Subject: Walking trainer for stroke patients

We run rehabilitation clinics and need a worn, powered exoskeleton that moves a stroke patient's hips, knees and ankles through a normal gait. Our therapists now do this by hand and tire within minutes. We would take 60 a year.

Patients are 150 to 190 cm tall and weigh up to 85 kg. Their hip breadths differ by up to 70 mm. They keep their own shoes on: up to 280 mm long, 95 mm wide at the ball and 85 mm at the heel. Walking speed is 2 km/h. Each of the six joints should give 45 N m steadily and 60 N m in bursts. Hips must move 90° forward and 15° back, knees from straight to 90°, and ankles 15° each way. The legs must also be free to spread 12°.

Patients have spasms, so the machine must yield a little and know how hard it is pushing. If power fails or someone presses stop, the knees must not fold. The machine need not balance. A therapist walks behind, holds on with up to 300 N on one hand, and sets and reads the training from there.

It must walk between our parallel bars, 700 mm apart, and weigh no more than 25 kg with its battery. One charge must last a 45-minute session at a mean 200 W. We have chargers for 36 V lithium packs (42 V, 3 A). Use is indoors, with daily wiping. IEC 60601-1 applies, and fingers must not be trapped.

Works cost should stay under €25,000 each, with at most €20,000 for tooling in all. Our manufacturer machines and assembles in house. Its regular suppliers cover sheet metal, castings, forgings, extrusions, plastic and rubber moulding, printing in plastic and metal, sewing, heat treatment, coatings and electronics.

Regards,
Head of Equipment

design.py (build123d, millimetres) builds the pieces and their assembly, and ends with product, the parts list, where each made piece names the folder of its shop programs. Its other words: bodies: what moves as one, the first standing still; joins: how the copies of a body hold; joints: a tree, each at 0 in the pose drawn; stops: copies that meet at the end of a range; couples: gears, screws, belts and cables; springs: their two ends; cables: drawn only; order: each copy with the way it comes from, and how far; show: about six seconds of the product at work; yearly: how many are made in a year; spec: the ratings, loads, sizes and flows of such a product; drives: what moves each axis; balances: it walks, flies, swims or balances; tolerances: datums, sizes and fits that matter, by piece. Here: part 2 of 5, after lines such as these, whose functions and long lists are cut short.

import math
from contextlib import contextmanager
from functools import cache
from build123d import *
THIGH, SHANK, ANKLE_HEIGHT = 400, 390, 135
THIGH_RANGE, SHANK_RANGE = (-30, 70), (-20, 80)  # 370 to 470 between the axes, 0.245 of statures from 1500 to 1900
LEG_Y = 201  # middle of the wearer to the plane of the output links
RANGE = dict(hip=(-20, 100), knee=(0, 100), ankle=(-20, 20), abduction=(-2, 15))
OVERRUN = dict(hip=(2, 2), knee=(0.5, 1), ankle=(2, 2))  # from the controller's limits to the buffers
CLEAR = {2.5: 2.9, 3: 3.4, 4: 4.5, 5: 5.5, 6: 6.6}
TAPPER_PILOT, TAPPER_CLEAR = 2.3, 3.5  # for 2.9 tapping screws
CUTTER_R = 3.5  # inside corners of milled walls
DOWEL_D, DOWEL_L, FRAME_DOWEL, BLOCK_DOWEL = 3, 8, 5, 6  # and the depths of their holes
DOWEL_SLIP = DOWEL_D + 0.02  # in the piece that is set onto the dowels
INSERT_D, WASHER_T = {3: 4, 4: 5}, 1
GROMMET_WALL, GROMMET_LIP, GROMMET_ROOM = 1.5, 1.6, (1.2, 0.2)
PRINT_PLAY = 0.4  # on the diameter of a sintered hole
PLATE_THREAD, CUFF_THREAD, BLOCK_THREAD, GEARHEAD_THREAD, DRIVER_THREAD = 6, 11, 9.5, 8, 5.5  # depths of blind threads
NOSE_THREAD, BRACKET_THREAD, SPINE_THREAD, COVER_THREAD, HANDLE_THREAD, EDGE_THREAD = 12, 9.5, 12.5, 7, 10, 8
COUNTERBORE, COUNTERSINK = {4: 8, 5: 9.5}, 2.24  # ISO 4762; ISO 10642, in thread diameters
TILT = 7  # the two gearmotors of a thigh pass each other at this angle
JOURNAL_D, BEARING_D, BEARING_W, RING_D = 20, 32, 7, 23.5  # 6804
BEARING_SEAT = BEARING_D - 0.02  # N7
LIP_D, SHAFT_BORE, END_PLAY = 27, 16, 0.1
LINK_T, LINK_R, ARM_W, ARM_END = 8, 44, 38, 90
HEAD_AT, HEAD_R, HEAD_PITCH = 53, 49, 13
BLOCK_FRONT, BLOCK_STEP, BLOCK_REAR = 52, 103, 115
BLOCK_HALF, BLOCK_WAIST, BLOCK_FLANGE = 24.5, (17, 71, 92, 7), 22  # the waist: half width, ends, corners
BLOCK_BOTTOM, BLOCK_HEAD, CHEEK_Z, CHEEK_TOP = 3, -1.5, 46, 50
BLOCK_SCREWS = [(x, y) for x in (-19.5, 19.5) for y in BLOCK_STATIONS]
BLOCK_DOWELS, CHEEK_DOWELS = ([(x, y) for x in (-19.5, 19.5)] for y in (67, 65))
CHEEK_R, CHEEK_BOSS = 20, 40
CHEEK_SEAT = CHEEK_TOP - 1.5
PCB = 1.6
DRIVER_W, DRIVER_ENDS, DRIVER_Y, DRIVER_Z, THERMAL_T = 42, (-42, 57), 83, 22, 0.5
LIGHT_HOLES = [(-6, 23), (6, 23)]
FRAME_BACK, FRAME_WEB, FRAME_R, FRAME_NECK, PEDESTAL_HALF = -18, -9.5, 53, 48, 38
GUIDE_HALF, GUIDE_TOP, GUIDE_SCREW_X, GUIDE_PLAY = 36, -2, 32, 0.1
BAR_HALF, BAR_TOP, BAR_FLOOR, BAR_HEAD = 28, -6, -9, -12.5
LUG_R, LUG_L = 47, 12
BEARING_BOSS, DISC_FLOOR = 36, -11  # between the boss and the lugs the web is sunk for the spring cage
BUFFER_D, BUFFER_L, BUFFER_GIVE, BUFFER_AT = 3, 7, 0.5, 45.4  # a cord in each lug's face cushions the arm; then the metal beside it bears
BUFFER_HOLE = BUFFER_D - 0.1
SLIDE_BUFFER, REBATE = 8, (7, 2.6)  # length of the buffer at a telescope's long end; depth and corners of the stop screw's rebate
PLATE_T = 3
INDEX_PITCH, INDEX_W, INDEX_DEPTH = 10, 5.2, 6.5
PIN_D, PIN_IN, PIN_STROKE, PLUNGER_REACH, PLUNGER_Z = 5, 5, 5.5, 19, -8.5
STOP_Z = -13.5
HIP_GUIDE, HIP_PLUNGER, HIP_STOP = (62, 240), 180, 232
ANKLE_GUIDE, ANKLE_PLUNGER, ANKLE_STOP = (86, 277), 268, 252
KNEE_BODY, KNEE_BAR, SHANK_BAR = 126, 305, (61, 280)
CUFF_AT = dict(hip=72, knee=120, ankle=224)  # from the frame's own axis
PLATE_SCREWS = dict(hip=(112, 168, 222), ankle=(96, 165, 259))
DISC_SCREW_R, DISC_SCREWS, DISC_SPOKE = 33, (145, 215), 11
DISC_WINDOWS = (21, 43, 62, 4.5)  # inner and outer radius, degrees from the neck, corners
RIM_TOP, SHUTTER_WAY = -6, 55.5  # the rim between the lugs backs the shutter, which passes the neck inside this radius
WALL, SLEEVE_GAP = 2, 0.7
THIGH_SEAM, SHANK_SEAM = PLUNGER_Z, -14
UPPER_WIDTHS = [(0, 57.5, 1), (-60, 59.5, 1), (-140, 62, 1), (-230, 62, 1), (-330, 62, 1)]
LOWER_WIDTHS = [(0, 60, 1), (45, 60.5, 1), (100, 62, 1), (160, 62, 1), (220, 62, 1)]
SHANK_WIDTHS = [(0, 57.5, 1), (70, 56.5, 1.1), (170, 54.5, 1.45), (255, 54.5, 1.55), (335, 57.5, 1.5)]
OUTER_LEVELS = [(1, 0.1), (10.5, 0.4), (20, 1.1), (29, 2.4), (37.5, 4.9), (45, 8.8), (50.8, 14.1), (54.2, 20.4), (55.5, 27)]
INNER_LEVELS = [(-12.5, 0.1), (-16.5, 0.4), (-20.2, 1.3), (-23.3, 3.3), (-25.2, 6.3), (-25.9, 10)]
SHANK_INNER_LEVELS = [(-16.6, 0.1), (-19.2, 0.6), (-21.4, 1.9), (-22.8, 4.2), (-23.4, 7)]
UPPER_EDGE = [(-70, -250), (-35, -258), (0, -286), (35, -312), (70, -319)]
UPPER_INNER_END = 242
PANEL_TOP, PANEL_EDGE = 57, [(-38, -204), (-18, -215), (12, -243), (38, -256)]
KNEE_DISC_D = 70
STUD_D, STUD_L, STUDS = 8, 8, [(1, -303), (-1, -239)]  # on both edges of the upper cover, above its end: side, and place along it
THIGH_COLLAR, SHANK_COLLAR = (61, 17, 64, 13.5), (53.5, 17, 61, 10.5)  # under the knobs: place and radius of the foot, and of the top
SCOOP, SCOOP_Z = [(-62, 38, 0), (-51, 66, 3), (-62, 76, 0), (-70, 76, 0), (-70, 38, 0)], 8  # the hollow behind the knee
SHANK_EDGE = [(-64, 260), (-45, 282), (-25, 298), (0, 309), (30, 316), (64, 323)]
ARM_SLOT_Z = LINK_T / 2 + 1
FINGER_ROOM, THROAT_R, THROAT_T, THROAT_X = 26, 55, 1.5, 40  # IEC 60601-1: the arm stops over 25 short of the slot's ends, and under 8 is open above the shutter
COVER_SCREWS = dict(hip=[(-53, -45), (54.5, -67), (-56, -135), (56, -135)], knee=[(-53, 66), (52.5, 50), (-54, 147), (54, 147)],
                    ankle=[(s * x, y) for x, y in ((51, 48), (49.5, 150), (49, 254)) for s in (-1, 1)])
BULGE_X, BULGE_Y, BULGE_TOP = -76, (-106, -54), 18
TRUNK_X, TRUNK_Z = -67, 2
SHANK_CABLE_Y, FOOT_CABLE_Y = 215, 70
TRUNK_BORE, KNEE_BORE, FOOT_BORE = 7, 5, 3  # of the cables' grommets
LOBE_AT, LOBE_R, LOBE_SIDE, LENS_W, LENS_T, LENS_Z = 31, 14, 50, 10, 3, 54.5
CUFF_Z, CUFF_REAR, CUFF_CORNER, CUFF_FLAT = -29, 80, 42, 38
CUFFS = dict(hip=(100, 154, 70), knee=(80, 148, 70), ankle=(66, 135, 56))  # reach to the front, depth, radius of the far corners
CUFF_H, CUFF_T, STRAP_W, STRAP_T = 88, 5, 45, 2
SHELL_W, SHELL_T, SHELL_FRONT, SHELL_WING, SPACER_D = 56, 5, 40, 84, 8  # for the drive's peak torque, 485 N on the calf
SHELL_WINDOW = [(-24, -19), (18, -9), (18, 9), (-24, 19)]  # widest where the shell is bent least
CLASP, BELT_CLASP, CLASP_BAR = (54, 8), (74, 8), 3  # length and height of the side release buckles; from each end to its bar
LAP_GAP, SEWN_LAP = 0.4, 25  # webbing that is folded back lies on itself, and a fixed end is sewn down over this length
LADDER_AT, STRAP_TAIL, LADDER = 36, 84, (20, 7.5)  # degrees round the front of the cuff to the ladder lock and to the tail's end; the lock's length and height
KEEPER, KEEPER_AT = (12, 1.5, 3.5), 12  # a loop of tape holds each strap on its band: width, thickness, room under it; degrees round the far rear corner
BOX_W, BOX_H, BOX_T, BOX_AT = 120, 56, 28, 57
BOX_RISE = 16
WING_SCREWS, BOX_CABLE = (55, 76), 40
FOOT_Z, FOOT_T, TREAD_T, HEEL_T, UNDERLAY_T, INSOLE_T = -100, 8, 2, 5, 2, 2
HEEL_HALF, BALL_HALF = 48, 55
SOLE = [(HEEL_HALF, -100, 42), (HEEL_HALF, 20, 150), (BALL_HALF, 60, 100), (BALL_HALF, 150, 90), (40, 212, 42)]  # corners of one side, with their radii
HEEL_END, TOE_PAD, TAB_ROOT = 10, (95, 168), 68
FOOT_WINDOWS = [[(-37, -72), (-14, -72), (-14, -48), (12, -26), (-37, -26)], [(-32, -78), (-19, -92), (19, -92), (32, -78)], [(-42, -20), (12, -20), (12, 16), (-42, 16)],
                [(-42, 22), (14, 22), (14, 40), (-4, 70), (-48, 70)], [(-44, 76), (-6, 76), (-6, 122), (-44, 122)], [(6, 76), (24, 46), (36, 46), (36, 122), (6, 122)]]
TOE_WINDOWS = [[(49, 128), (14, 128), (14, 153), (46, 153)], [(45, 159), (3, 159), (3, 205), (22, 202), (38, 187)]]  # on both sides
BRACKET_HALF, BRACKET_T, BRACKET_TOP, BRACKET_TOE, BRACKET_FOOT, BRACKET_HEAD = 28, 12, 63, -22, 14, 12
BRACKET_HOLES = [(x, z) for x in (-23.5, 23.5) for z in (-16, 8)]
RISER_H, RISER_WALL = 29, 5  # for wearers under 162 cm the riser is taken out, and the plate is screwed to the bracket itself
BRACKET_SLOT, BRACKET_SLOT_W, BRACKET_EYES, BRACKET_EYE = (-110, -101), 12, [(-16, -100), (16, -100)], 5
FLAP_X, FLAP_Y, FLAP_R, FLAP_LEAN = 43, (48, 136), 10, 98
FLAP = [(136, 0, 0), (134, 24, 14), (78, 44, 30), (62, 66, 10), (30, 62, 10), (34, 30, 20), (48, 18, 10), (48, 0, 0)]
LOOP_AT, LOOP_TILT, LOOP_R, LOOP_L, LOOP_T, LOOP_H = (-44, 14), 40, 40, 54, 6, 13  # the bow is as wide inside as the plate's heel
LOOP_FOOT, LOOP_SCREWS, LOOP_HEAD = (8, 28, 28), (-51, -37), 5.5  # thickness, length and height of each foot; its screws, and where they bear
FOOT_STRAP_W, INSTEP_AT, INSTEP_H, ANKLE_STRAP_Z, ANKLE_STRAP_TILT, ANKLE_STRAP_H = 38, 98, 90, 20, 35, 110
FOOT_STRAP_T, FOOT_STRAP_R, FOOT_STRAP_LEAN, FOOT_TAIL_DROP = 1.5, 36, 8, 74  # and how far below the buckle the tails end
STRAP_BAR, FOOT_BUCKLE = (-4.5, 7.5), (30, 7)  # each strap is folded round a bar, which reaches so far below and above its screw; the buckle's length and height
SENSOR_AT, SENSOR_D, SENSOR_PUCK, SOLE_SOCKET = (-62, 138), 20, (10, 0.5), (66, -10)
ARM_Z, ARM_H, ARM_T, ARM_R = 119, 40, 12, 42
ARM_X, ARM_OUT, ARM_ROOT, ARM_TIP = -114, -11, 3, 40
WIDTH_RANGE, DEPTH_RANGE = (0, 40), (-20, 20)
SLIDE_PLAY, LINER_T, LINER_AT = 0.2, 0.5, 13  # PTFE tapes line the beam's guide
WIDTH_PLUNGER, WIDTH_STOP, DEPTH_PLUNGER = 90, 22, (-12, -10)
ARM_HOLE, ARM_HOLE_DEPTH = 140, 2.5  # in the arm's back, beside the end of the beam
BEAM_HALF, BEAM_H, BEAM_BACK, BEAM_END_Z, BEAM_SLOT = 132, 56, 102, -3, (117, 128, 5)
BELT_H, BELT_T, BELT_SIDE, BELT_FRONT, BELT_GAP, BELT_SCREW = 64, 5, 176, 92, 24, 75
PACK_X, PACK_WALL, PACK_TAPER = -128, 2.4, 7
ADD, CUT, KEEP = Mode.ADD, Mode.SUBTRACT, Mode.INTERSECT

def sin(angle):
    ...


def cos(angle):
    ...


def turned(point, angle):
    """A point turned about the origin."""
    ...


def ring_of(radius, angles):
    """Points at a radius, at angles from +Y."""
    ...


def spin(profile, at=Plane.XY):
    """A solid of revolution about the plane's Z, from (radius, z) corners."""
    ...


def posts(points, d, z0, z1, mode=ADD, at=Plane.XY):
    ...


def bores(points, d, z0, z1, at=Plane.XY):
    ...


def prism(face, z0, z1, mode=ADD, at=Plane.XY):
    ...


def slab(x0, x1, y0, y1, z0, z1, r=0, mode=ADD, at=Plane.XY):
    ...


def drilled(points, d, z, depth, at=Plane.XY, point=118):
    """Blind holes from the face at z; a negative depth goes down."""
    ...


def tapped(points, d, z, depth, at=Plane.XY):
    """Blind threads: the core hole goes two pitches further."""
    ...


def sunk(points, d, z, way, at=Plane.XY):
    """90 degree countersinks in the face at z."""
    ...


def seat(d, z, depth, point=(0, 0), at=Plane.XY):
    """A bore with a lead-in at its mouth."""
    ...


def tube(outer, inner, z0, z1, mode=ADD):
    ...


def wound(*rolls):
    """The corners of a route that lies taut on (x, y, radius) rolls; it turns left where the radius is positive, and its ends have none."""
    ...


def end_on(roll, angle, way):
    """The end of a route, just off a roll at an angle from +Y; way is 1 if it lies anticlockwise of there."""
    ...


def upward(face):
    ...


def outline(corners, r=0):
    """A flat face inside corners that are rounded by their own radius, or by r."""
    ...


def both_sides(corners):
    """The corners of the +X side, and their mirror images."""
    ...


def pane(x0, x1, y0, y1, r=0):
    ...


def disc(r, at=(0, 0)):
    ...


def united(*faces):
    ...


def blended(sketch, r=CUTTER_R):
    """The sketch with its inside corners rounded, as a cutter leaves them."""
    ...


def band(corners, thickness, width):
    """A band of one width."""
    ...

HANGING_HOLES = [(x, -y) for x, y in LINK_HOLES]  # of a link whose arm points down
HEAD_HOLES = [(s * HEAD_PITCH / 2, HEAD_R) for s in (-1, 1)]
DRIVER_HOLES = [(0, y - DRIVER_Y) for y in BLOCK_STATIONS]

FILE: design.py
@cache
def make_cheek():
    plan = both_sides([(CHEEK_R, 0, 0), (BLOCK_HALF, BLOCK_FRONT, 60), (BLOCK_HALF, BLOCK_STEP - 0.3, 2)])
    with BuildPart() as p:
        prism(outline(plan), CHEEK_Z, CHEEK_TOP)
        posts([(0, 0)], 2 * CHEEK_R, CHEEK_BOSS, CHEEK_TOP)
        seat(BEARING_SEAT, CHEEK_BOSS, CHEEK_SEAT - CHEEK_BOSS)
        bores([(0, 0)], LIP_D, CHEEK_BOSS, CHEEK_TOP)
        slab(-10, 10, 62, 94, CHEEK_Z, CHEEK_TOP, 6, CUT)
        bores(BLOCK_SCREWS, CLEAR[4], CHEEK_Z, CHEEK_TOP)
        sunk(BLOCK_SCREWS, 4, CHEEK_TOP, -1)
        bores(CHEEK_DOWELS, DOWEL_SLIP, CHEEK_Z, CHEEK_TOP)
        bores(LIGHT_HOLES, 2.5, CHEEK_Z, CHEEK_TOP)
    return p.part


@cache
def make_thermal_pad():
    with BuildPart() as p:
        slab(-DRIVER_W / 2, DRIVER_W / 2, BLOCK_FRONT - DRIVER_Y, BLOCK_STEP + 8 - DRIVER_Y, 0, THERMAL_T)
        bores(DRIVER_HOLES, 3.2, 0, THERMAL_T)
    return p.part


@cache
def make_driver_board():
    with BuildPart() as p:
        slab(-DRIVER_W / 2, DRIVER_W / 2, *DRIVER_ENDS, 0, PCB, 1)
        bores(DRIVER_HOLES, 3.2, 0, PCB)
    return p.part


# ---- The lights: a rounded triangle with its apex toward +Y
def trilobe(offset=0):
    corner, side = Vector(0, LOBE_AT), Vector(*turned((0, -LOBE_SIDE), 60))
    way, r = (corner - side).normalized(), LOBE_R + offset
    start, end = corner + Vector(-way.X, way.Y) * r, corner + way * r
    flank = [end, Vector(*turned((0, (corner - side).length + r - LOBE_SIDE), 60)), start.rotate(Axis.Z, 120)]
    edges = [Edge.make_three_point_arc(start, corner + Vector(0, r), end), Edge.make_three_point_arc(*flank)]
    return upward(Face(Wire([e.rotate(Axis.Z, a) for a in (0, 120, 240) for e in edges])))


def led_places():
    """Twelve lamps along the middle of the lens."""
    reach = math.dist((0, LOBE_AT), turned((0, -LOBE_SIDE), 60)) + LOBE_R - LENS_W / 2
    flank = [(reach * sin(a), LOBE_SIDE - reach * cos(a)) for a in (13, 0, -13)]
    return [turned(q, a) for a in (0, 120, 240) for q in (*flank, turned((0, LOBE_AT + LOBE_R - LENS_W / 2), 120))]


@cache
def make_light_board():
    with BuildPart() as p:
        prism(trilobe(-1.5), 0, PCB)
        bores(LIGHT_HOLES, 2.7, 0, PCB)
    return p.part


@cache
def make_lens():
    with BuildPart() as p:
        prism(trilobe(), 0, LENS_T)
        prism(trilobe(-LENS_W), 0, LENS_T, CUT)
    return p.part


# ---- Frames: each carries one drive and one half of a telescope
DRIVE_TURN = dict(hip=180 - TILT, knee=-TILT, ankle=0)  # of the drive in its link
DRIVE_HAND = dict(hip=1, knee=1, ankle=-1)  # the side of the drive that has the driver board and the read head
RUN = dict(hip=-1, knee=1, ankle=1)  # the way that the frame runs along Y


def arm_angle(joint, flexion):
    """Where the output link's arm points, from the link's +Y."""
    return dict(hip=-flexion, knee=180 - flexion, ankle=180 + flexion)[joint]


def arm_limits(joint):
    """The arm's angle at each buffer, and the side of the arm that meets it."""
    low, high = sorted(arm_angle(joint, RANGE[joint][k] + s * OVERRUN[joint][k]) for k, s in ((0, -1), (1, 1)))
    return (low, 1), (high, -1)


def in_frame(joint, points):
    return [turned(q, DRIVE_TURN[joint]) for q in points]


def pairs(joint, *along):
    """Screws in both walls of a guide."""
    return [(s * GUIDE_SCREW_X, RUN[joint] * y) for y in along for s in (-1, 1)]


def disc_screws(joint):
    return ring_of(DISC_SCREW_R, [a + 90 - 90 * RUN[joint] for a in DISC_SCREWS])


def disc_windows(joint):
    """Between the neck and the spokes that take the liner's screws."""
    inner, outer, neck, r = DISC_WINDOWS
    spokes = [pane(-DISC_SPOKE / 2, DISC_SPOKE / 2, 0, FRAME_R).rotate(Axis.Z, a) for a in DISC_SCREWS]
    ring = (disc(outer) - disc(inner)).rotate(Axis.Z, 90) - [outline([(0, 0), *ring_of(80, (-neck, 0, neck))]), *spokes]
    return Sketch([face.fillet_2d(r, face.vertices()).rotate(Axis.Z, 90 - 90 * RUN[joint]) for face in ring.faces()])


def head_turn(joint):
    return DRIVE_TURN[joint] - DRIVE_HAND[joint] * HEAD_AT


def buffer_points(joint):
    return [turned((side * (ARM_W + BUFFER_D) / 2, BUFFER_AT), angle) for angle, side in arm_limits(joint)]


def arm_way(joint, room):
    """All that the output link sweeps, with room at both ends."""
    (low, _), (high, _) = arm_limits(joint)
    half, steps = ARM_W / 2 + room, [low + (high - low) * k / 4 for k in range(5)]
    return outline([turned((half, 10), low), turned((half, 90), low), *ring_of(100, steps), turned((-half, 90), high), turned((-half, 10), high), (0, 0)])


def frame_end(joint, body, body_top):
    """The round end of a frame on its body: bearing seat, rim and stop lugs, and the pedestal of the pinion block."""
    pedestal = pane(-BLOCK_HALF, BLOCK_HALF, BLOCK_FRONT + 0.5, BLOCK_STEP + 4, 4).rotate(Axis.Z, DRIVE_TURN[joint])
    neck = (body & pane(-60, 60, RUN[joint] * 60, RUN[joint] * 62)).bounding_box()
    prism(blended(united(disc(FRAME_R), body, pane(neck.min.X, neck.max.X, 0, RUN[joint] * 60))), FRAME_BACK, FRAME_WEB)
    prism(body, FRAME_WEB, body_top)
    prism(pedestal, body_top, BLOCK_BOTTOM)
    bores([(0, 0)], 2 * SHUTTER_WAY, FRAME_WEB, BLOCK_BOTTOM)
    tube(2 * LUG_R, BEARING_BOSS, DISC_FLOOR, FRAME_WEB, CUT)
    with BuildPart() as rim:  # its ends stand up as the lugs
        tube(2 * FRAME_R, 2 * LUG_R, FRAME_WEB, BLOCK_BOTTOM)
        prism(arm_way(joint, BUFFER_GIVE + LUG_L), FRAME_BACK, BLOCK_BOTTOM + 1, KEEP)
        prism(arm_way(joint, BUFFER_GIVE), RIM_TOP, BLOCK_BOTTOM + 1, CUT)
    add(rim.part)
    bores(buffer_points(joint), BUFFER_HOLE, BLOCK_BOTTOM - BUFFER_L, BLOCK_BOTTOM)
    seat(BEARING_SEAT, FRAME_WEB, -BEARING_W)
    bores([(0, 0)], LIP_D, FRAME_BACK, FRAME_WEB)
    prism(disc_windows(joint), FRAME_BACK, FRAME_WEB, CUT)
    bores(disc_screws(joint), 4, FRAME_BACK, FRAME_WEB)
    bores([turned(q, head_turn(joint)) for q in HEAD_HOLES], 3, FRAME_BACK, FRAME_WEB)
    prism(pane(-13, 13, 58, 101, 6.5).rotate(Axis.Z, DRIVE_TURN[joint]), FRAME_BACK, BLOCK_BOTTOM, CUT)
    bores(in_frame(joint, BLOCK_SCREWS), CLEAR[4], FRAME_BACK, BLOCK_BOTTOM)
    bores(in_frame(joint, BLOCK_SCREWS), COUNTERBORE[4], FRAME_BACK, BLOCK_HEAD)
    drilled(in_frame(joint, BLOCK_DOWELS), DOWEL_D, BLOCK_BOTTOM, -FRAME_DOWEL)


def guide_frame(joint, groove, plunger, stop):
    """A frame whose body is a channel, open toward the wearer, in which a bar slides."""
    run, end, boss = RUN[joint], groove[1], BAR_HALF + PLUNGER_REACH
    side = [(GUIDE_HALF, plunger - 9, CUTTER_R), (boss, plunger - 9, 2), (boss, plunger + 9, 2)]
    if end > plunger + 9:
        side += [(GUIDE_HALF, plunger + 9, CUTTER_R), (GUIDE_HALF, end, 2)]
    rear = [(-GUIDE_HALF, 126, 10), (-PEDESTAL_HALF, 116, 10), (-PEDESTAL_HALF, FRAME_NECK, 6)] if joint == "hip" else [(-GUIDE_HALF, FRAME_NECK, 6)]
    corners = [(-GUIDE_HALF, end, 2), *rear, (GUIDE_HALF, FRAME_NECK, 6), *side]
    frame_end(joint, outline([(x, run * y, r) for x, y, r in corners]), GUIDE_TOP)
    slab(-BAR_HALF - GUIDE_PLAY, BAR_HALF + GUIDE_PLAY, run * groove[0], run * (end + 20), FRAME_BACK, BAR_TOP + GUIDE_PLAY, 5.5, CUT)
    for y0, y1 in ((122, (end + 100) / 2), ((end + 120) / 2, end - 14)):
        slab(-19, 19, run * y0, run * y1, BAR_TOP, GUIDE_TOP, 8, CUT)
    tapped(pairs(joint, *PLATE_SCREWS[joint]), 3, FRAME_BACK, PLATE_THREAD)
    tapped(pairs(joint, CUFF_AT[joint]), 4, FRAME_BACK, CUFF_THREAD)
    bores([(run * plunger, PLUNGER_Z)], 10, BAR_HALF, boss, Plane.YZ)
    bores([(run * stop, STOP_Z)], 4, -GUIDE_HALF, -BAR_HALF, Plane.YZ)


def index_bar(run, length, travel, plunger, stop, pocket):
    """Notches for the plunger in the front edge of a bar, a rebate for the stop screw in the rear edge, and its hollow."""
    for extra in range(travel[0], travel[1] + 1, INDEX_PITCH):
        y = run * (length + extra - plunger)
        slab(BAR_HALF - INDEX_DEPTH, BAR_HALF + 6, y - INDEX_W / 2, y + INDEX_W / 2, FRAME_BACK, BAR_TOP, INDEX_W / 2, CUT)
    ends = run * (length + travel[0] - stop - 2), run * (length + travel[1] - stop + 2 + SLIDE_BUFFER)
    slab(-BAR_HALF - 8, REBATE[0] - BAR_HALF, *ends, FRAME_BACK, FRAME_BACK + REBATE[0], REBATE[1], CUT)
    slab(-18, 18, run * pocket[0], run * pocket[1], FRAME_BACK, BAR_FLOOR, 6, CUT)


@cache
def make_hip_frame():
    with BuildPart() as p:
        guide_frame("hip", HIP_GUIDE, HIP_PLUNGER, HIP_STOP)
    return p.part


@cache
def make_ankle_frame():
    with BuildPart() as p:
        guide_frame("ankle", ANKLE_GUIDE, ANKLE_PLUNGER, ANKLE_STOP)
    return p.part


@cache
def make_knee_frame():
    body = outline(both_sides([(PEDESTAL_HALF, FRAME_NECK, 6), (PEDESTAL_HALF, KNEE_BODY, 3), (BAR_HALF, KNEE_BODY, CUTTER_R),
                               (BAR_HALF, KNEE_BAR - 5, 0), (BAR_HALF - 5, KNEE_BAR, 0)]))
    with BuildPart() as p:
        frame_end("knee", body, BAR_TOP)
        index_bar(1, THIGH, THIGH_RANGE, HIP_PLUNGER, HIP_STOP, (112, KNEE_BAR - 6))
        bores(pairs("knee", CUFF_AT["knee"]), 4, FRAME_BACK, BAR_TOP)
        slab(-BAR_HALF, BAR_HALF, KNEE_BODY + 4, KNEE_BAR, FRAME_BACK, FRAME_BACK + GUIDE_PLAY, mode=CUT)
    return p.part


@cache
def make_shank_bar():
    top, end = SHANK_BAR
    plan = outline(both_sides([(4, -top, 10), (BAR_HALF, -top - 6, 3), (BAR_HALF, 5 - end, 0), (BAR_HALF - 5, -end, 0)]))
    with BuildPart() as p:
        prism(plan, FRAME_BACK + GUIDE_PLAY, 2 - LINK_T / 2)
        slab(-40, 40, -end, -ARM_END - 1, BAR_TOP, 0, mode=CUT)
        slab(-ARM_W / 2 - 0.03, ARM_W / 2 + 0.03, -end, 0, -LINK_T / 2, 0, mode=CUT)  # locates the output link
        index_bar(-1, SHANK, SHANK_RANGE, ANKLE_PLUNGER, ANKLE_STOP, (ARM_END + 6, end - 6))
        bores(HANGING_HOLES, CLEAR[5], FRAME_BACK, 0)
        bores(HANGING_HOLES, COUNTERBORE[5], FRAME_BACK, BAR_HEAD)
    return p.part


def guide_plate(joint, start, end):
    run = RUN[joint]
    slab(-GUIDE_HALF - 1, GUIDE_HALF + 1, run * start, run * end, FRAME_BACK - PLATE_T, FRAME_BACK, 4)
    for y0, y1 in ((start + 22, (start + end) / 2 - 6), ((start + end) / 2 + 6, end - 22)):
        slab(-20, 20, run * y0, run * y1, FRAME_BACK - PLATE_T, FRAME_BACK, 8, CUT)
    bores(pairs(joint, *PLATE_SCREWS[joint]), CLEAR[3], FRAME_BACK - PLATE_T, FRAME_BACK)
    sunk(pairs(joint, *PLATE_SCREWS[joint]), 3, FRAME_BACK - PLATE_T, 1)
    bores(pairs(joint, CUFF_AT[joint]), CLEAR[4], FRAME_BACK - PLATE_T, FRAME_BACK)


@cache
def make_thigh_plate():
    with BuildPart() as p:
        guide_plate("hip", *HIP_GUIDE)
    return p.part


@cache
def make_shank_plate():
    with BuildPart() as p:
        guide_plate("ankle", *ANKLE_GUIDE)
    return p.part


# ---- Leg covers
SLEEVE = WALL + SLEEVE_GAP  # the lower thigh covers slide inside the upper ones


def cover_outline(widths, inset, flare, z):
    """Round about the joint's axis, and straight across at the far end."""
    side = [Vector(w - inset - flare * (crown - 1), y, z) for y, w, crown in widths]
    other, run = [Vector(-q.X, q.Y, z) for q in side], math.copysign(1, widths[-1][0])
    along, places = [(0, run, 0)] * 2, [abs(y) for y, _, _ in widths]
    return Wire([Edge.make_three_point_arc(other[0], (0, -run * side[0].X, z), side[0]), Edge.make_spline(side, along, parameters=places, scale=False),
                 Edge.make_line(side[-1], other[-1]), Edge.make_spline(other, along, parameters=places, scale=False)])


def skin(widths, seam, levels, wall=0.0, hollow=False):
    """The body of a cover, or the one that lies a wall inside it; a hollow reaches past the far end."""
    top, deepest = levels[-1]
    rows = [(seam + (z - seam) * (1 - wall / abs(top - seam)), wall + i * (1 - wall / deepest), i) for z, i in levels]
    if levels is OUTER_LEVELS:  # the flank rises straight from the seam
        rows[:0] = [(seam + share * (rows[0][0] - seam), wall + share * share * levels[0][1], 0) for share in (0.25, 0.6)]
    if hollow:
        widths = [*widths[:-1], (widths[-1][0] + math.copysign(1, widths[-1][0]), *widths[-1][1:])]
    return Solid.make_loft([cover_outline(widths, inset, flare, z) for z, inset, flare in [(seam, wall, 0), *rows]])


def beyond(edge, way, shift=0.0):
    """All that lies past a curved edge, along Y."""
    points = [(x, y + shift) for x, y in edge]
    far = [points[-1], (points[-1][0], points[-1][1] + 200 * way), (points[0][0], points[0][1] + 200 * way), points[0]]
    return upward(Face(Wire([Edge.make_spline(points), *(Edge.make_line(a, b) for a, b in zip(far, far[1:]))])))


def arm_slot(joint, seam):
    prism(arm_way(joint, FINGER_ROOM), seam - 1, ARM_SLOT_Z, CUT)


def slot_roof(joint, widths, inset=0.0):
    """Where the slot runs on into the flank, a shelf reaches in to the shutter."""
    flank = upward(Face(cover_outline(widths, inset + WALL / 2, 0, 0))) & pane(-RUN[joint] * THROAT_X, -RUN[joint] * 70, 0, RUN[joint] * 70)
    prism((flank - disc(THROAT_R)) & arm_way(joint, FINGER_ROOM), ARM_SLOT_Z, ARM_SLOT_Z + THROAT_T)


def finger_guard(joint, widths, seam, inset=0.0):
    """A lip on the liner that narrows the cover's slot to 10."""
    outer, inner = (upward(Face(cover_outline(widths, inset + i, 0, 0))) for i in (0.15, WALL - 0.15))
    prism((outer - inner) & arm_way(joint, FINGER_ROOM - 0.5), seam, -ARM_SLOT_Z)


def grommet_hole(bore):
    return bore + 2 * GROMMET_WALL


BULGE_ENDS = [(BULGE_Y[1] - WALL / 2, TRUNK_BORE), (BULGE_Y[0] + WALL / 2, KNEE_BORE)]  # the middle of each end wall, and its grommet


def knob_collar(size, y, seam):
    """A cone round a plunger, as far as it lies outside the seam."""
    foot, wide, top, narrow = size
    cone = spin([(0, foot), (wide, foot), (narrow, top), (0, top)], Plane((0, y, PLUNGER_Z), z_dir=(1, 0, 0)))
    add(cone & Pos(0, 0, seam) * Solid.extrude(pane(0, top + 1, y - 2 * wide, y + 2 * wide), (0, 0, 2 * wide)))


def outer_bosses(joint, seam):
    posts(COVER_SCREWS[joint], 9, seam, seam + 13)
    bores(COVER_SCREWS[joint], TAPPER_PILOT, seam, seam + 11.5)


def spacer_length(joint):
    """From a cuff to the guide plate, or to the knee's frame."""
    return FRAME_BACK - PLATE_T * (joint != "knee") - CUFF_Z


def inner_bosses(joint, seam, floor):
    """Bosses for the screws of the outer cover and the frame, and for the cuff's spacers; floor is the outside of the cover."""
    posts(COVER_SCREWS[joint], 9, floor + 3.5, seam)
    bores(COVER_SCREWS[joint], 3.2, floor, seam)
    bores(COVER_SCREWS[joint], 6.2, floor - 1, seam - 3)
    posts(disc_screws(joint), 13, floor + 1, FRAME_BACK)
    bores(disc_screws(joint), CLEAR[4], floor, FRAME_BACK)
    bores(disc_screws(joint), 8.4, floor - 1, FRAME_BACK - 2.5)
    posts(pairs(joint, CUFF_AT[joint]), SPACER_D + 4, CUFF_Z + STRAP_T + 0.3, CUFF_Z + spacer_length(joint))
    bores(pairs(joint, CUFF_AT[joint]), SPACER_D + PRINT_PLAY, CUFF_Z, FRAME_BACK)


def light_mound(joint, grow, z0, z1):
    turn = Rot(0, 0, DRIVE_TURN[joint])
    return Solid.make_loft([Pos(0, 0, z0) * turn * trilobe(grow + 6).outer_wire(), Pos(0, 0, z1) * turn * trilobe(grow).outer_wire()], ruled=True)


def light_window(joint):
    turn = Plane.XY.rotated((0, 0, DRIVE_TURN[joint]))
    prism(trilobe(PRINT_PLAY) - trilobe(-LENS_W - PRINT_PLAY), LENS_Z, PANEL_TOP + 1, CUT, turn)
    bores(led_places(), 5, CHEEK_TOP, LENS_Z, turn)


def panel_outline(grow, z):
    """The raised panel that runs from the hip light to the first crease."""
    edge = [Vector(x * (1 + grow / 38), y - grow, z) for x, y in PANEL_EDGE]
    rear, front = Vector(-39 - grow, 5, z), Vector(39 + grow, 5, z)
    return Wire([Edge.make_line(front, rear), Edge.make_line(rear, edge[0]), Edge.make_spline(edge), Edge.make_line(edge[-1], front)])


@cache
def make_upper_thigh_cover():
    with BuildPart() as p:
        add(skin(UPPER_WIDTHS, THIGH_SEAM, OUTER_LEVELS))
        add(Solid.make_loft([panel_outline(7, 47), panel_outline(-1, PANEL_TOP)], ruled=True))
        add(light_mound("hip", 2.5, 38, PANEL_TOP))
        slab(BULGE_X, -50, *BULGE_Y, THIGH_SEAM, BULGE_TOP, 4)
        knob_collar(THIGH_COLLAR, -HIP_PLUNGER, THIGH_SEAM)
        for s, y in STUDS:
            add(spin([(0, -WALL), (STUD_D / 2, -WALL), (STUD_D / 2, STUD_L - 1), (STUD_D / 2 - 1, STUD_L), (0, STUD_L)], Plane((s * UPPER_WIDTHS[-1][1], y, 0), z_dir=(s, 0, 0))))
        add(skin(UPPER_WIDTHS, THIGH_SEAM, OUTER_LEVELS, WALL, hollow=True), mode=CUT)
        add(light_mound("hip", 0, 38, LENS_Z - 1.1), mode=CUT)
        slab(BULGE_X + WALL, -45, BULGE_Y[0] + WALL, BULGE_Y[1] - WALL, THIGH_SEAM, BULGE_TOP - WALL, 2, CUT)
        prism(beyond(UPPER_EDGE, -1), -30, 70, CUT)
        for y, bore in BULGE_ENDS:  # open to the seam, so that the cover lifts off its cables
            r = grommet_hole(bore) / 2
            slab(TRUNK_X - r, TRUNK_X + r, THIGH_SEAM - 2 * r, TRUNK_Z + r, -y - WALL, WALL - y, r, CUT, Plane.XZ)
        bores([(-HIP_PLUNGER, PLUNGER_Z)], 24, 50, 70, Plane.YZ)
        arm_slot("hip", THIGH_SEAM)
        slot_roof("hip", UPPER_WIDTHS)
        outer_bosses("hip", THIGH_SEAM)
        light_window("hip")
    return p.part


@cache
def make_upper_thigh_liner():
    with BuildPart() as p:
        add(skin(UPPER_WIDTHS, THIGH_SEAM, INNER_LEVELS))
        slab(BULGE_X, -50, *BULGE_Y, THIGH_SEAM - 3, THIGH_SEAM, 4)
        add(skin(UPPER_WIDTHS, THIGH_SEAM, INNER_LEVELS, WALL, hollow=True), mode=CUT)
        slab(-80, 80, -340, -UPPER_INNER_END, -30, 0, mode=CUT)
        bores([(-HIP_PLUNGER, PLUNGER_Z)], 24, 50, 70, Plane.YZ)
        for y, bore in BULGE_ENDS:  # saddles under the grommets
            r = grommet_hole(bore) / 2
            prism(pane(TRUNK_X - r + 0.3, TRUNK_X + r - 0.3, THIGH_SEAM - 1, TRUNK_Z - 2) - disc(r, (TRUNK_X, TRUNK_Z)), -y - 0.9, 0.9 - y, at=Plane.XZ)
        finger_guard("hip", UPPER_WIDTHS, THIGH_SEAM)
        inner_bosses("hip", THIGH_SEAM, INNER_LEVELS[-1][0])
    return p.part


def plunger_slot():
    """The lower covers pass the thigh's plunger at the shorter settings."""
    slab(THIGH + THIGH_RANGE[0] - HIP_PLUNGER - 13, 250, PLUNGER_Z - 10, PLUNGER_Z + 10, 50, 70, 6, CUT, Plane.YZ)


@cache
def make_lower_thigh_cover():
    top = OUTER_LEVELS[-1][0] - SLEEVE
    scoop_wall = Pos(0, 0, SCOOP_Z - WALL) * Solid.extrude(Face(outline(SCOOP).outer_wire().offset_2d(WALL)), (0, 0, top))
    with BuildPart() as p:
        add(skin(LOWER_WIDTHS, THIGH_SEAM, OUTER_LEVELS, SLEEVE))
        add(spin([(0, top - 6), (KNEE_DISC_D / 2 + 3, top - 6), (KNEE_DISC_D / 2, top + 1.5), (0, top + 1.5)]))
        add(skin(LOWER_WIDTHS, THIGH_SEAM, OUTER_LEVELS, SLEEVE + WALL, hollow=True) - scoop_wall, mode=CUT)
        prism(outline(SCOOP), SCOOP_Z, top, CUT)
        plunger_slot()
        arm_slot("knee", THIGH_SEAM)
        slot_roof("knee", LOWER_WIDTHS, SLEEVE)
        outer_bosses("knee", THIGH_SEAM)
    return p.part


@cache
def make_lower_thigh_liner():
    with BuildPart() as p:
        add(skin(LOWER_WIDTHS, THIGH_SEAM, INNER_LEVELS, SLEEVE))
        add(skin(LOWER_WIDTHS, THIGH_SEAM, INNER_LEVELS, SLEEVE + WALL, hollow=True), mode=CUT)
        plunger_slot()
        finger_guard("knee", LOWER_WIDTHS, THIGH_SEAM, SLEEVE)
        inner_bosses("knee", THIGH_SEAM, INNER_LEVELS[-1][0] + SLEEVE)
    return p.part


SHANK_GROMMETS = [(SHANK_CABLE_Y, KNEE_BORE), (FOOT_CABLE_Y, FOOT_BORE)]

def shank_shell(levels):
    """A half of the shank's casing, closed at its slanted top but for the way of the bar."""
    add(skin(SHANK_WIDTHS, SHANK_SEAM, levels))
    if levels is OUTER_LEVELS:
        add(light_mound("ankle", 2.5, 38, PANEL_TOP))
        knob_collar(SHANK_COLLAR, ANKLE_PLUNGER, SHANK_SEAM)
    lid = Pos(0, 0, -40) * Solid.extrude(beyond(SHANK_EDGE, 1, -WALL - 0.4), (0, 0, 110))
    add(skin(SHANK_WIDTHS, SHANK_SEAM, levels, WALL, hollow=True) - lid, mode=CUT)
    prism(beyond(SHANK_EDGE, 1), -40, 70, CUT)
    slab(-BAR_HALF - 1, BAR_HALF + 1, ANKLE_GUIDE[1], 340, FRAME_BACK - 1, ARM_SLOT_Z + 1, mode=CUT)
    for y, bore in SHANK_GROMMETS:
        bores([(y, SHANK_SEAM)], grommet_hole(bore), -70, -48, Plane.YZ)
    slab(ANKLE_PLUNGER - 8.5, ANKLE_PLUNGER + 8.5, SHANK_SEAM - 4, PLUNGER_Z + 8.5, 46, 70, 4, CUT, Plane.YZ)


@cache
def make_shank_cover():
    with BuildPart() as p:
        shank_shell(OUTER_LEVELS)
        add(light_mound("ankle", 0, 38, LENS_Z - 1.1), mode=CUT)
        arm_slot("ankle", SHANK_SEAM)
        outer_bosses("ankle", SHANK_SEAM)
        light_window("ankle")
    return p.part


@cache
def make_shank_liner():
    with BuildPart() as p:
        shank_shell(SHANK_INNER_LEVELS)
        finger_guard("ankle", SHANK_WIDTHS, SHANK_SEAM)
        inner_bosses("ankle", SHANK_SEAM, SHANK_INNER_LEVELS[-1][0])
    return p.part


@cache
def make_grommet(bore, wall=WALL):
    """Its origin lies in the middle of the wall; the inner lip leaves room for a wall that is curved."""
    outer, (inside, outside) = grommet_hole(bore), (-wall / 2 - GROMMET_ROOM[0], wall / 2 + GROMMET_ROOM[1])
    with BuildPart() as p:
        tube(outer, bore, inside, outside)
        tube(outer + 2, bore, inside - GROMMET_LIP, inside)
        tube(outer + 2, bore, outside, outside + GROMMET_LIP)
    return p.part


@cache
def make_bus_junction():
    with BuildPart() as p:
        Box(12, 40, 20, align=(Align.CENTER, Align.CENTER, Align.MIN))
        fillet(p.edges().filter_by(Axis.Z), 2)
    return p.part


# ---- Cuffs: a stiff shell beside and behind the leg, a padded band inside it, and a strap round both; X runs rearward
CUFF_SHELL_ROUTE = [(-SHELL_FRONT, SHELL_T / 2), (CUFF_REAR + SHELL_T / 2, SHELL_T / 2, CUFF_CORNER + SHELL_T / 2), (CUFF_REAR + SHELL_T / 2, SHELL_WING)]
CUFF_HOLES, WING_HOLES, WING_FACE = [(-GUIDE_SCREW_X, 0), (GUIDE_SCREW_X, 0)], [(0, z) for z in WING_SCREWS], CUFF_REAR + SHELL_T


def cuff_band_route(joint):
    """Its ends meet on the far side, so that the soft front opens for the leg."""
    (front, depth, r), t = CUFFS[joint], CUFF_T / 2
    near, far = SHELL_T + t, SHELL_T + depth - t
    return [(-2, far), (t - front, far, r - t), (t - front, near, front - CUFF_FLAT - t), (CUFF_REAR - t, near, CUFF_CORNER - t), (CUFF_REAR - t, far, r - t), (2, far)]


def clasp_level(joint):
    front, depth, r = CUFFS[joint]
    return (front - SHELL_FRONT + SHELL_T + depth - r) / 2


def far_corner(joint):
    """The middle of the cuff's far front corner, and the radius of its strap's outside there."""
    front, depth, r = CUFFS[joint]
    return r - front, SHELL_T + depth - r, r + STRAP_T


def cuff_strap_route(joint):
    """Sewn round one bar of the clasp, it passes outside the shell and round the far side to the other bar, and back through the ladder lock."""
    (front, depth, r), t, lap, fold = CUFFS[joint], STRAP_T / 2, STRAP_T + LAP_GAP, 1.5 * STRAP_T
    (x, z, outside), near = far_corner(joint), (-SHELL_FRONT, front - SHELL_FRONT, front - SHELL_FRONT + t)
    fixed, free = ((-front - 2 * STRAP_T, clasp_level(joint) + s * (CLASP[0] / 2 - CLASP_BAR), -fold) for s in (-1, 1))
    hem, tail, lock = (*near[:2], -near[2] - lap), (x, z, -r - t - lap), turned((0, outside + STRAP_T), 90 - LADDER_AT)
    hem_end = 90 + math.degrees(math.atan2(near[1] - fixed[1], near[0] - fixed[0]) + math.acos((near[2] + lap - fold) / math.dist(near[:2], fixed[:2])) + SEWN_LAP / (near[2] + lap))
    return wound(end_on(hem, hem_end, 1), hem, fixed, near, (CUFF_REAR - CUFF_CORNER, CUFF_CORNER + SHELL_T, CUFF_CORNER + SHELL_T + t), (WING_FACE - r, z, r + t), (x, z, r + t),
                 free, (x + lock[0], z + lock[1], -fold), tail, end_on(tail, 90 - STRAP_TAIL, -1))


@cache
def make_cuff_shell():
    with BuildPart() as p:
        add(band(CUFF_SHELL_ROUTE, SHELL_T, SHELL_W))
        bores(CUFF_HOLES, CLEAR[4], 0, SHELL_T)
        bores(WING_HOLES, 4, CUFF_REAR, WING_FACE, Plane.YZ)
        prism(outline(SHELL_WINDOW, 6), 0, SHELL_T, CUT)
    return p.part


@cache
def make_cuff_band(joint):
    with BuildPart() as p:
        add(band(cuff_band_route(joint), CUFF_T, CUFF_H))
        bores(CUFF_HOLES, 9, 0, SHELL_T + CUFF_T + 1)
    return p.part


@cache
def make_cuff_strap(joint):
    with BuildPart() as p:
        add(band(cuff_strap_route(joint), STRAP_T, STRAP_W))
        bores(CUFF_HOLES, SPACER_D + 0.4, -STRAP_T, 0)
        bores(WING_HOLES, CLEAR[4], WING_FACE, WING_FACE + STRAP_T, Plane.YZ)
    return p.part


def keeper_route():
    """Across the strap, with a foot on each side."""
    (_, t, room), half = KEEPER, STRAP_W / 2
    side = [(CUFF_H / 2 - 4, t / 2), (half + 7, t / 2, 3), (half + 1.5, room + t / 2, 3)]
    return [*[(-x, *rest) for x, *rest in side], *reversed(side)]


@cache
def make_strap_keeper():
    with BuildPart() as p:
        add(band(keeper_route(), KEEPER[1], KEEPER[0]))
    return p.part


@cache
def make_buckle(width, length, height):
    """A ladder lock that lies on its webbing, which runs along X."""
    with BuildPart() as p:
        slab(-length / 2, length / 2, -width / 2, width / 2, 0, height, 4)
        fillet(p.edges().group_by(Axis.Z)[-1], 1.5)
        for x in (-length / 4, length / 4):
            slab(x - length / 10, x + length / 10, 4 - width / 2, width / 2 - 4, 0, height, 1, CUT)
    return p.part


def buckle_bars(places, thickness, z, width):
    """The bars that webbing of this thickness is folded round."""
    posts([(x, z) for x in places], 2 * thickness, -width / 2 - 1, width / 2 + 1, at=Plane.XZ)


@cache
def make_ladder_lock():
    """It straddles its strap, whose outside is Z = 0; the tail passes over its middle bar and under the outer two."""
    (length, height), half = LADDER, STRAP_W / 2 + 0.5
    with BuildPart() as p:
        slab(-length / 2, length / 2, -half - 3.5, half + 3.5, -STRAP_T, height, 3)
        fillet(p.edges().group_by(Axis.Z)[-1], 1)
        slab(-length, length, -half, half, -STRAP_T, height - 2.5, mode=CUT)
        slab(3 - length / 2, length / 2 - 3, -half, half, 0, height, 1, CUT)
        buckle_bars([0], STRAP_T, STRAP_T, STRAP_W)
    return p.part


BOX_HOLES = [(BOX_AT - z, -BOX_RISE) for z in WING_SCREWS]
BOX_LID_SCREWS = [(-BOX_W / 2 + 6, 0), (BOX_W / 2 - 6, 0)]
BOX_SEAM, MODULE_SIZE, TAP_SIZE = BOX_T / 2, (40, 16, 8), (20, 16, 16)  # the cable's fold lies above the module
MODULE_AT, TAP_AT = (-9, 0), (BOX_CABLE - 2, -16)


def box_cable_way():
    bores([(BOX_CABLE, BOX_SEAM)], grommet_hole(KNEE_BORE), -BOX_H, BOX_H, Plane.XZ)


@cache
def make_cuff_box():
    """X runs outward, Z rearward; on the left leg it hangs the other way up."""
    w, h = BOX_W / 2, BOX_H / 2
    with BuildPart() as p:
        slab(-w, w, -h, h, 0, BOX_SEAM, 9)
        fillet(p.edges().group_by(Axis.Z)[0], 3)
        slab(WALL - w, w - WALL, WALL - h, h - WALL, 3, BOX_SEAM, 7, CUT)
        posts(BOX_LID_SCREWS, 9, 3, BOX_SEAM)
        bores(BOX_LID_SCREWS, TAPPER_PILOT, BOX_SEAM - 9, BOX_SEAM)
        bores([(x, s * y) for x, y in BOX_HOLES for s in (-1, 1)], CLEAR[4], 0, 3)
        box_cable_way()
    return p.part


@cache
def make_cuff_box_lid():
    w, h = BOX_W / 2, BOX_H / 2
    with BuildPart() as p:
        slab(-w, w, -h, h, BOX_SEAM, BOX_T, 9)
        fillet(p.edges().group_by(Axis.Z)[-1], 5)
        slab(3 - w, w - 3, 3 - h, h - 3, BOX_SEAM, BOX_T - 2.4, 6, CUT)
        posts(BOX_LID_SCREWS, 9, BOX_SEAM, BOX_T - 2.4)
        bores(BOX_LID_SCREWS, 3.2, BOX_SEAM, BOX_T)
        bores(BOX_LID_SCREWS, 6.2, BOX_SEAM + 2.5, BOX_T)
        box_cable_way()
    return p.part


@cache
def make_potted_module(w, h, t):
    with BuildPart() as p:
        slab(-w / 2, w / 2, -h / 2, h / 2, 0, t, 2)
    return p.part


# ---- Foot
FOOT_TOP = ANKLE_HEIGHT - HEEL_T - TREAD_T - FOOT_T  # below the ankle
BRACKET_FACE, BRACKET_END, CHANNEL_HALF = LINK_T / 2 + BRACKET_T, FOOT_TOP - RISER_H, ARM_W / 2 + 0.03
TAB_HOLES = [(z - FOOT_Z, x) for x, z in BRACKET_HOLES]
LOOP_FACE, INSOLE_Z = HEEL_HALF + LOOP_FOOT[0], FOOT_T + UNDERLAY_T
EDGE_HOLES = [(HEEL_HALF, LOOP_SCREWS), (BALL_HALF, [INSTEP_AT])]  # threads in both edges of the plate: half its width there, and where along it
FOOT_STRAPS = dict(instep=(BALL_HALF, INSTEP_H), ankle=(LOOP_FACE, ANKLE_STRAP_H))  # the face that each is screwed to, and its height above the screw
FOOT_BUCKLE_BAR = FOOT_BUCKLE[0] / 2 - CLASP_BAR


def sole():
    return outline(both_sides(SOLE))


@cache
def make_ankle_bracket():
    """A channel that locates the output link; its flanges take the foot's screws."""
    with BuildPart() as p:
        slab(-BRACKET_HALF, BRACKET_HALF, -BRACKET_END, -BRACKET_TOP, -LINK_T / 2, BRACKET_FACE)
        slab(-BRACKET_HALF, BRACKET_HALF, -BRACKET_END, BRACKET_FOOT - BRACKET_END, BRACKET_TOE, -LINK_T / 2)
        slab(-CHANNEL_HALF, CHANNEL_HALF, -FOOT_TOP, 0, BRACKET_TOE, LINK_T / 2, mode=CUT)
        bores(HANGING_HOLES, CLEAR[5], 0, BRACKET_FACE)
        bores(HANGING_HOLES, COUNTERBORE[5], BRACKET_HEAD, BRACKET_FACE)
        tapped(BRACKET_HOLES, 5, BRACKET_END, -BRACKET_THREAD, Plane.XZ)
    return p.part


@cache
def make_ankle_riser():
    (y0, y1), r, wall = BRACKET_SLOT, BRACKET_SLOT_W / 2, BRACKET_FACE - RISER_WALL
    with BuildPart() as p:
        slab(-BRACKET_HALF, BRACKET_HALF, -FOOT_TOP, -BRACKET_END, BRACKET_TOE, BRACKET_FACE)
        slab(-CHANNEL_HALF, CHANNEL_HALF, -FOOT_TOP, -BRACKET_END, BRACKET_TOE, wall, mode=CUT)
        slab(-r, r, y0 - r, y1 + r, wall, BRACKET_FACE, r, CUT)
        bores(BRACKET_EYES, BRACKET_EYE, wall, BRACKET_FACE)
        bores(BRACKET_HOLES, CLEAR[5], BRACKET_END, FOOT_TOP, Plane.XZ)
    return p.part


@cache
def make_foot_plate():
    """Flat, so that it serves both feet; Z = 0 is its middle."""
    t, edge, half = FOOT_T / 2, BRACKET_FACE - FOOT_Z, BRACKET_HALF + 1
    tab = [(HEEL_HALF, -half, 5), (edge, -half, 5), (edge, half, 5), (BALL_HALF, TAB_ROOT, 20)]
    with BuildPart() as p:
        prism(outline([SOLE[0], *tab, *both_sides(SOLE)[3:]]), -t, t)
        for corners in FOOT_WINDOWS + TOE_WINDOWS + [[(-x, y) for x, y in window] for window in TOE_WINDOWS]:
            prism(outline(corners, 5), -t, t, CUT)
        bores(TAB_HOLES, CLEAR[5], -t, t)
        for x, along in EDGE_HOLES:
            for s in (-1, 1):
                tapped([(y, 0) for y in along], 4, s * x, -s * EDGE_THREAD, Plane.YZ)
    return p.part


@cache
def make_tread():
    with BuildPart() as p:
        prism(sole(), -TREAD_T, 0)
    return p.part


@cache
def make_tread_pad(start, end):
    """Under the heel and under the ball."""
    with BuildPart() as p:
        prism(sole() & pane(-60, 60, start, end), -TREAD_T - HEEL_T, -TREAD_T)
    return p.part


@cache
def make_underlay():
    """Soft, so that the shoe's weight goes through the sensors; it has the ways of their leads. Z = 0 is its middle."""
    t, y = UNDERLAY_T / 2, SOLE_SOCKET[1]
    with BuildPart() as p:
        prism(sole(), -t, t)
        bores([(0, along) for along in SENSOR_AT], SENSOR_D + 2, -t, t)
        slab(-2.5, 2.5, *SENSOR_AT, -t, t, mode=CUT)
        slab(0, BALL_HALF, y - 3.5, y + 3.5, -t, t, mode=CUT)
        bores([(0, y)], 18, -t, t)
    return p.part


def flap_outline(root):
    return outline([(root + h, y, r) for y, h, r in FLAP])


def insole_base():
    sides = [pane(s * FLAP_X, s * 70, FLAP_Y[0] - 3, FLAP_Y[1] + 3) for s in (-1, 1)]
    return united(sole(), pane(-FLAP_X, FLAP_X, *FLAP_Y)) - sides


@cache
def make_insole():
    """The insole and its two instep flaps are one piece."""
    hinge = Axis((FLAP_X, 0, INSOLE_T + FLAP_R), (0, -1, 0))
    root = Plane((FLAP_X, 0, 0), x_dir=(0, 1, 0), z_dir=(1, 0, 0)) * pane(*FLAP_Y, 0, INSOLE_T)
    wing = Solid.extrude(flap_outline(FLAP_X), (0, 0, INSOLE_T)).rotate(hinge, FLAP_LEAN)
    flap = [Solid.revolve(root, FLAP_LEAN, hinge), wing]
    with BuildPart() as p:
        prism(insole_base(), 0, INSOLE_T)
        add(flap + [s.mirror(Plane.YZ) for s in flap])
    return p.part


@cache
def make_heel_loop():
    (y, z), (_, length, top), h, outer = LOOP_AT, LOOP_FOOT, LOOP_H / 2, HEEL_HALF + LOOP_T
    slant = Plane((0, y, z), x_dir=(1, 0, 0), z_dir=(0, sin(LOOP_TILT), cos(LOOP_TILT)))
    screws, front = [(along, FOOT_T / 2) for along in LOOP_SCREWS], y + length / 2
    with BuildPart() as p:
        prism(outline(both_sides([(outer, -LOOP_L - LOOP_T, LOOP_R + LOOP_T), (outer, 0, 0)])), -h, h, at=slant)
        prism(outline(both_sides([(HEEL_HALF, -LOOP_L, LOOP_R), (HEEL_HALF, 1, 0)])), -h, h, CUT, slant)
        for s in (-1, 1):
            slab(y - length / 2, y + length / 2, -TREAD_T, top, s * HEEL_HALF, s * LOOP_FACE, 5, at=Plane.YZ)
            prism(outline([(s * HEEL_HALF, front - 5), (s * (HEEL_HALF + 3), front), (s * HEEL_HALF, front)]), -TREAD_T, FOOT_T + 1, CUT)  # clears the root of the plate's tab
            bores(screws, CLEAR[4], s * HEEL_HALF, s * LOOP_FACE, Plane.YZ)
            bores(screws, 8.4, s * (HEEL_HALF + LOOP_HEAD), s * LOOP_FACE, Plane.YZ)
            bores([(y, ANKLE_STRAP_Z)], INSERT_D[4], s * HEEL_HALF, s * LOOP_FACE, Plane.YZ)
    return p.part


def foot_strap_route(name):
    """Half a strap, with its screw at Z = 0: from its sewn lap round the strap bar, up to the buckle's bar, and back down as a tail."""
    (face, top), (low, high), t, lean = FOOT_STRAPS[name], STRAP_BAR, FOOT_STRAP_T, math.tan(math.radians(FOOT_STRAP_LEAN))
    inner, fold, lap = face + t / 2, 1.5 * t, (t + LAP_GAP) / cos(FOOT_STRAP_LEAN)
    outer, knee, turn = inner + 2 * fold, high + 1, FOOT_BUCKLE_BAR - fold
    flank = lambda z, layer=0: (outer - (z - knee) * lean + layer * lap, z)
    meet = knee + (2 * fold - lap) / lean
    return [flank(meet + SEWN_LAP, -1), (inner, meet, 10), (inner, low - fold, fold), (outer, low - fold, fold), (outer, knee, 10), (*flank(top), FOOT_STRAP_R),
            (turn, top, fold), (turn, top + 2 * fold, fold), (*flank(top + 2 * fold, 1), FOOT_STRAP_R + lap), flank(top - FOOT_TAIL_DROP, 1)]


@cache
def make_foot_strap(name):
    face = FOOT_STRAPS[name][0]
    with BuildPart() as p:
        add(band(foot_strap_route(name), FOOT_STRAP_T, FOOT_STRAP_W))
        bores([(0, 0)], CLEAR[4], face, face + 4 * FOOT_STRAP_T, Plane.YZ)
    return p.part


@cache
def make_strap_bar():
    with BuildPart() as p:
        slab(*STRAP_BAR, -FOOT_STRAP_W / 2, FOOT_STRAP_W / 2, 0, 2 * FOOT_STRAP_T, 1)
        bores([(0, 0)], CLEAR[4], 0, 2 * FOOT_STRAP_T)
    return p.part


@cache
def make_foot_buckle():
    """Z = 0 is the inside of its straps; the cam's lever lies between the bars."""
    (length, height), half, t = FOOT_BUCKLE, FOOT_STRAP_W / 2 + 0.5, FOOT_STRAP_T
    with BuildPart() as p:
        slab(-length / 2, length / 2, -half - 3.5, half + 3.5, 0, height, 3)
        fillet(p.edges().group_by(Axis.Z)[-1], 1.5)
        for s in (-1, 1):
            slab(s * (FOOT_BUCKLE_BAR - 2 * t - 0.3), s * length, -half, half, 0, height, mode=CUT)
        buckle_bars((-FOOT_BUCKLE_BAR, FOOT_BUCKLE_BAR), t, 2 * t, FOOT_STRAP_W)
    return p.part


@cache
def make_sole_sensor():
    """Its puck stands proud of the underlay, and presses into the insole."""
    with BuildPart() as p:
        posts([(0, 0)], SENSOR_D, 0, UNDERLAY_T)
        posts([(0, 0)], SENSOR_PUCK[0], UNDERLAY_T, UNDERLAY_T + SENSOR_PUCK[1])
    return p.part


@cache
def make_sole_socket():
    with BuildPart() as p:
        slab(-7, 7, -9, 9, 0, 9, 2)
    return p.part


# ---- Pelvis
BEAM_FRONT = PACK_X - ARM_X - ARM_T / 2  # on the backpack's Z
ARM_Y = -(LEG_Y + ARM_OUT)
ARM_ROUTE = [(ARM_X, -ARM_ROOT), (ARM_X, ARM_Y, ARM_R), (ARM_TIP, ARM_Y)]
WIDTH_HOLES = [WIDTH_PLUNGER - w for w in range(WIDTH_RANGE[0], WIDTH_RANGE[1] + 1, INDEX_PITCH)]
DEPTH_HOLES = [(DEPTH_PLUNGER[0] + d, -LEG_Y - DEPTH_PLUNGER[1]) for d in range(DEPTH_RANGE[0], DEPTH_RANGE[1] + 1, INDEX_PITCH)]
HIP_INNER = ARM_OUT - ARM_T / 2 - SLIDE_PLAY
DEPTH_SEAT = ARM_Z + ARM_H / 2 + PLUNGER_REACH


@cache
def make_pelvis_arm():
    """The same either way up, so that it serves both sides."""
    with BuildPart() as p:
        add(Rot(-90, 0, 0) * band(ARM_ROUTE, ARM_T, ARM_H))
        bores([(-y, 0) for y in WIDTH_HOLES], INDEX_W, ARM_X - ARM_T, ARM_X + ARM_T, Plane.YZ)
        drilled([(-ARM_HOLE, 0)], INDEX_W, ARM_X - ARM_T / 2, ARM_HOLE_DEPTH, Plane.YZ)
        bores([(-WIDTH_STOP, 0)], 3, ARM_X - ARM_T, ARM_X + ARM_T, Plane.YZ)
        bores([(0, 0)], 3, -ARM_Y - ARM_T, -ARM_Y + ARM_T, Plane.XZ)
        for s in (-1, 1):
            drilled(DEPTH_HOLES, INDEX_W, s * ARM_H / 2, -s * INDEX_DEPTH)
    return p.part


BEAM_COVER_SCREWS, BEAM_CABLE, BEAM_CABLE_D, BEAM_WALL = [(-70, ARM_Z + 20), (70, ARM_Z + 20)], 3.5, grommet_hole(KNEE_BORE), 6
BEAM_PLUNGERS = [(s * WIDTH_PLUNGER, ARM_Z) for s in (-1, 1)]
BELT_SCREWS = [(s * BELT_SCREW, ARM_Z) for s in (-1, 1)]
BEAM_GUIDE = [face + way * (SLIDE_PLAY + LINER_T) for face, way in ((BEAM_FRONT, -1), (BEAM_FRONT + ARM_T, 1), (ARM_H / 2, 1))]  # its front, its floor, half its height


@cache
def make_slide_tape():
    with BuildPart() as p:
        slab(-BEAM_HALF, BEAM_HALF, -ARM_T / 2, ARM_T / 2, 0, LINER_T)
    return p.part
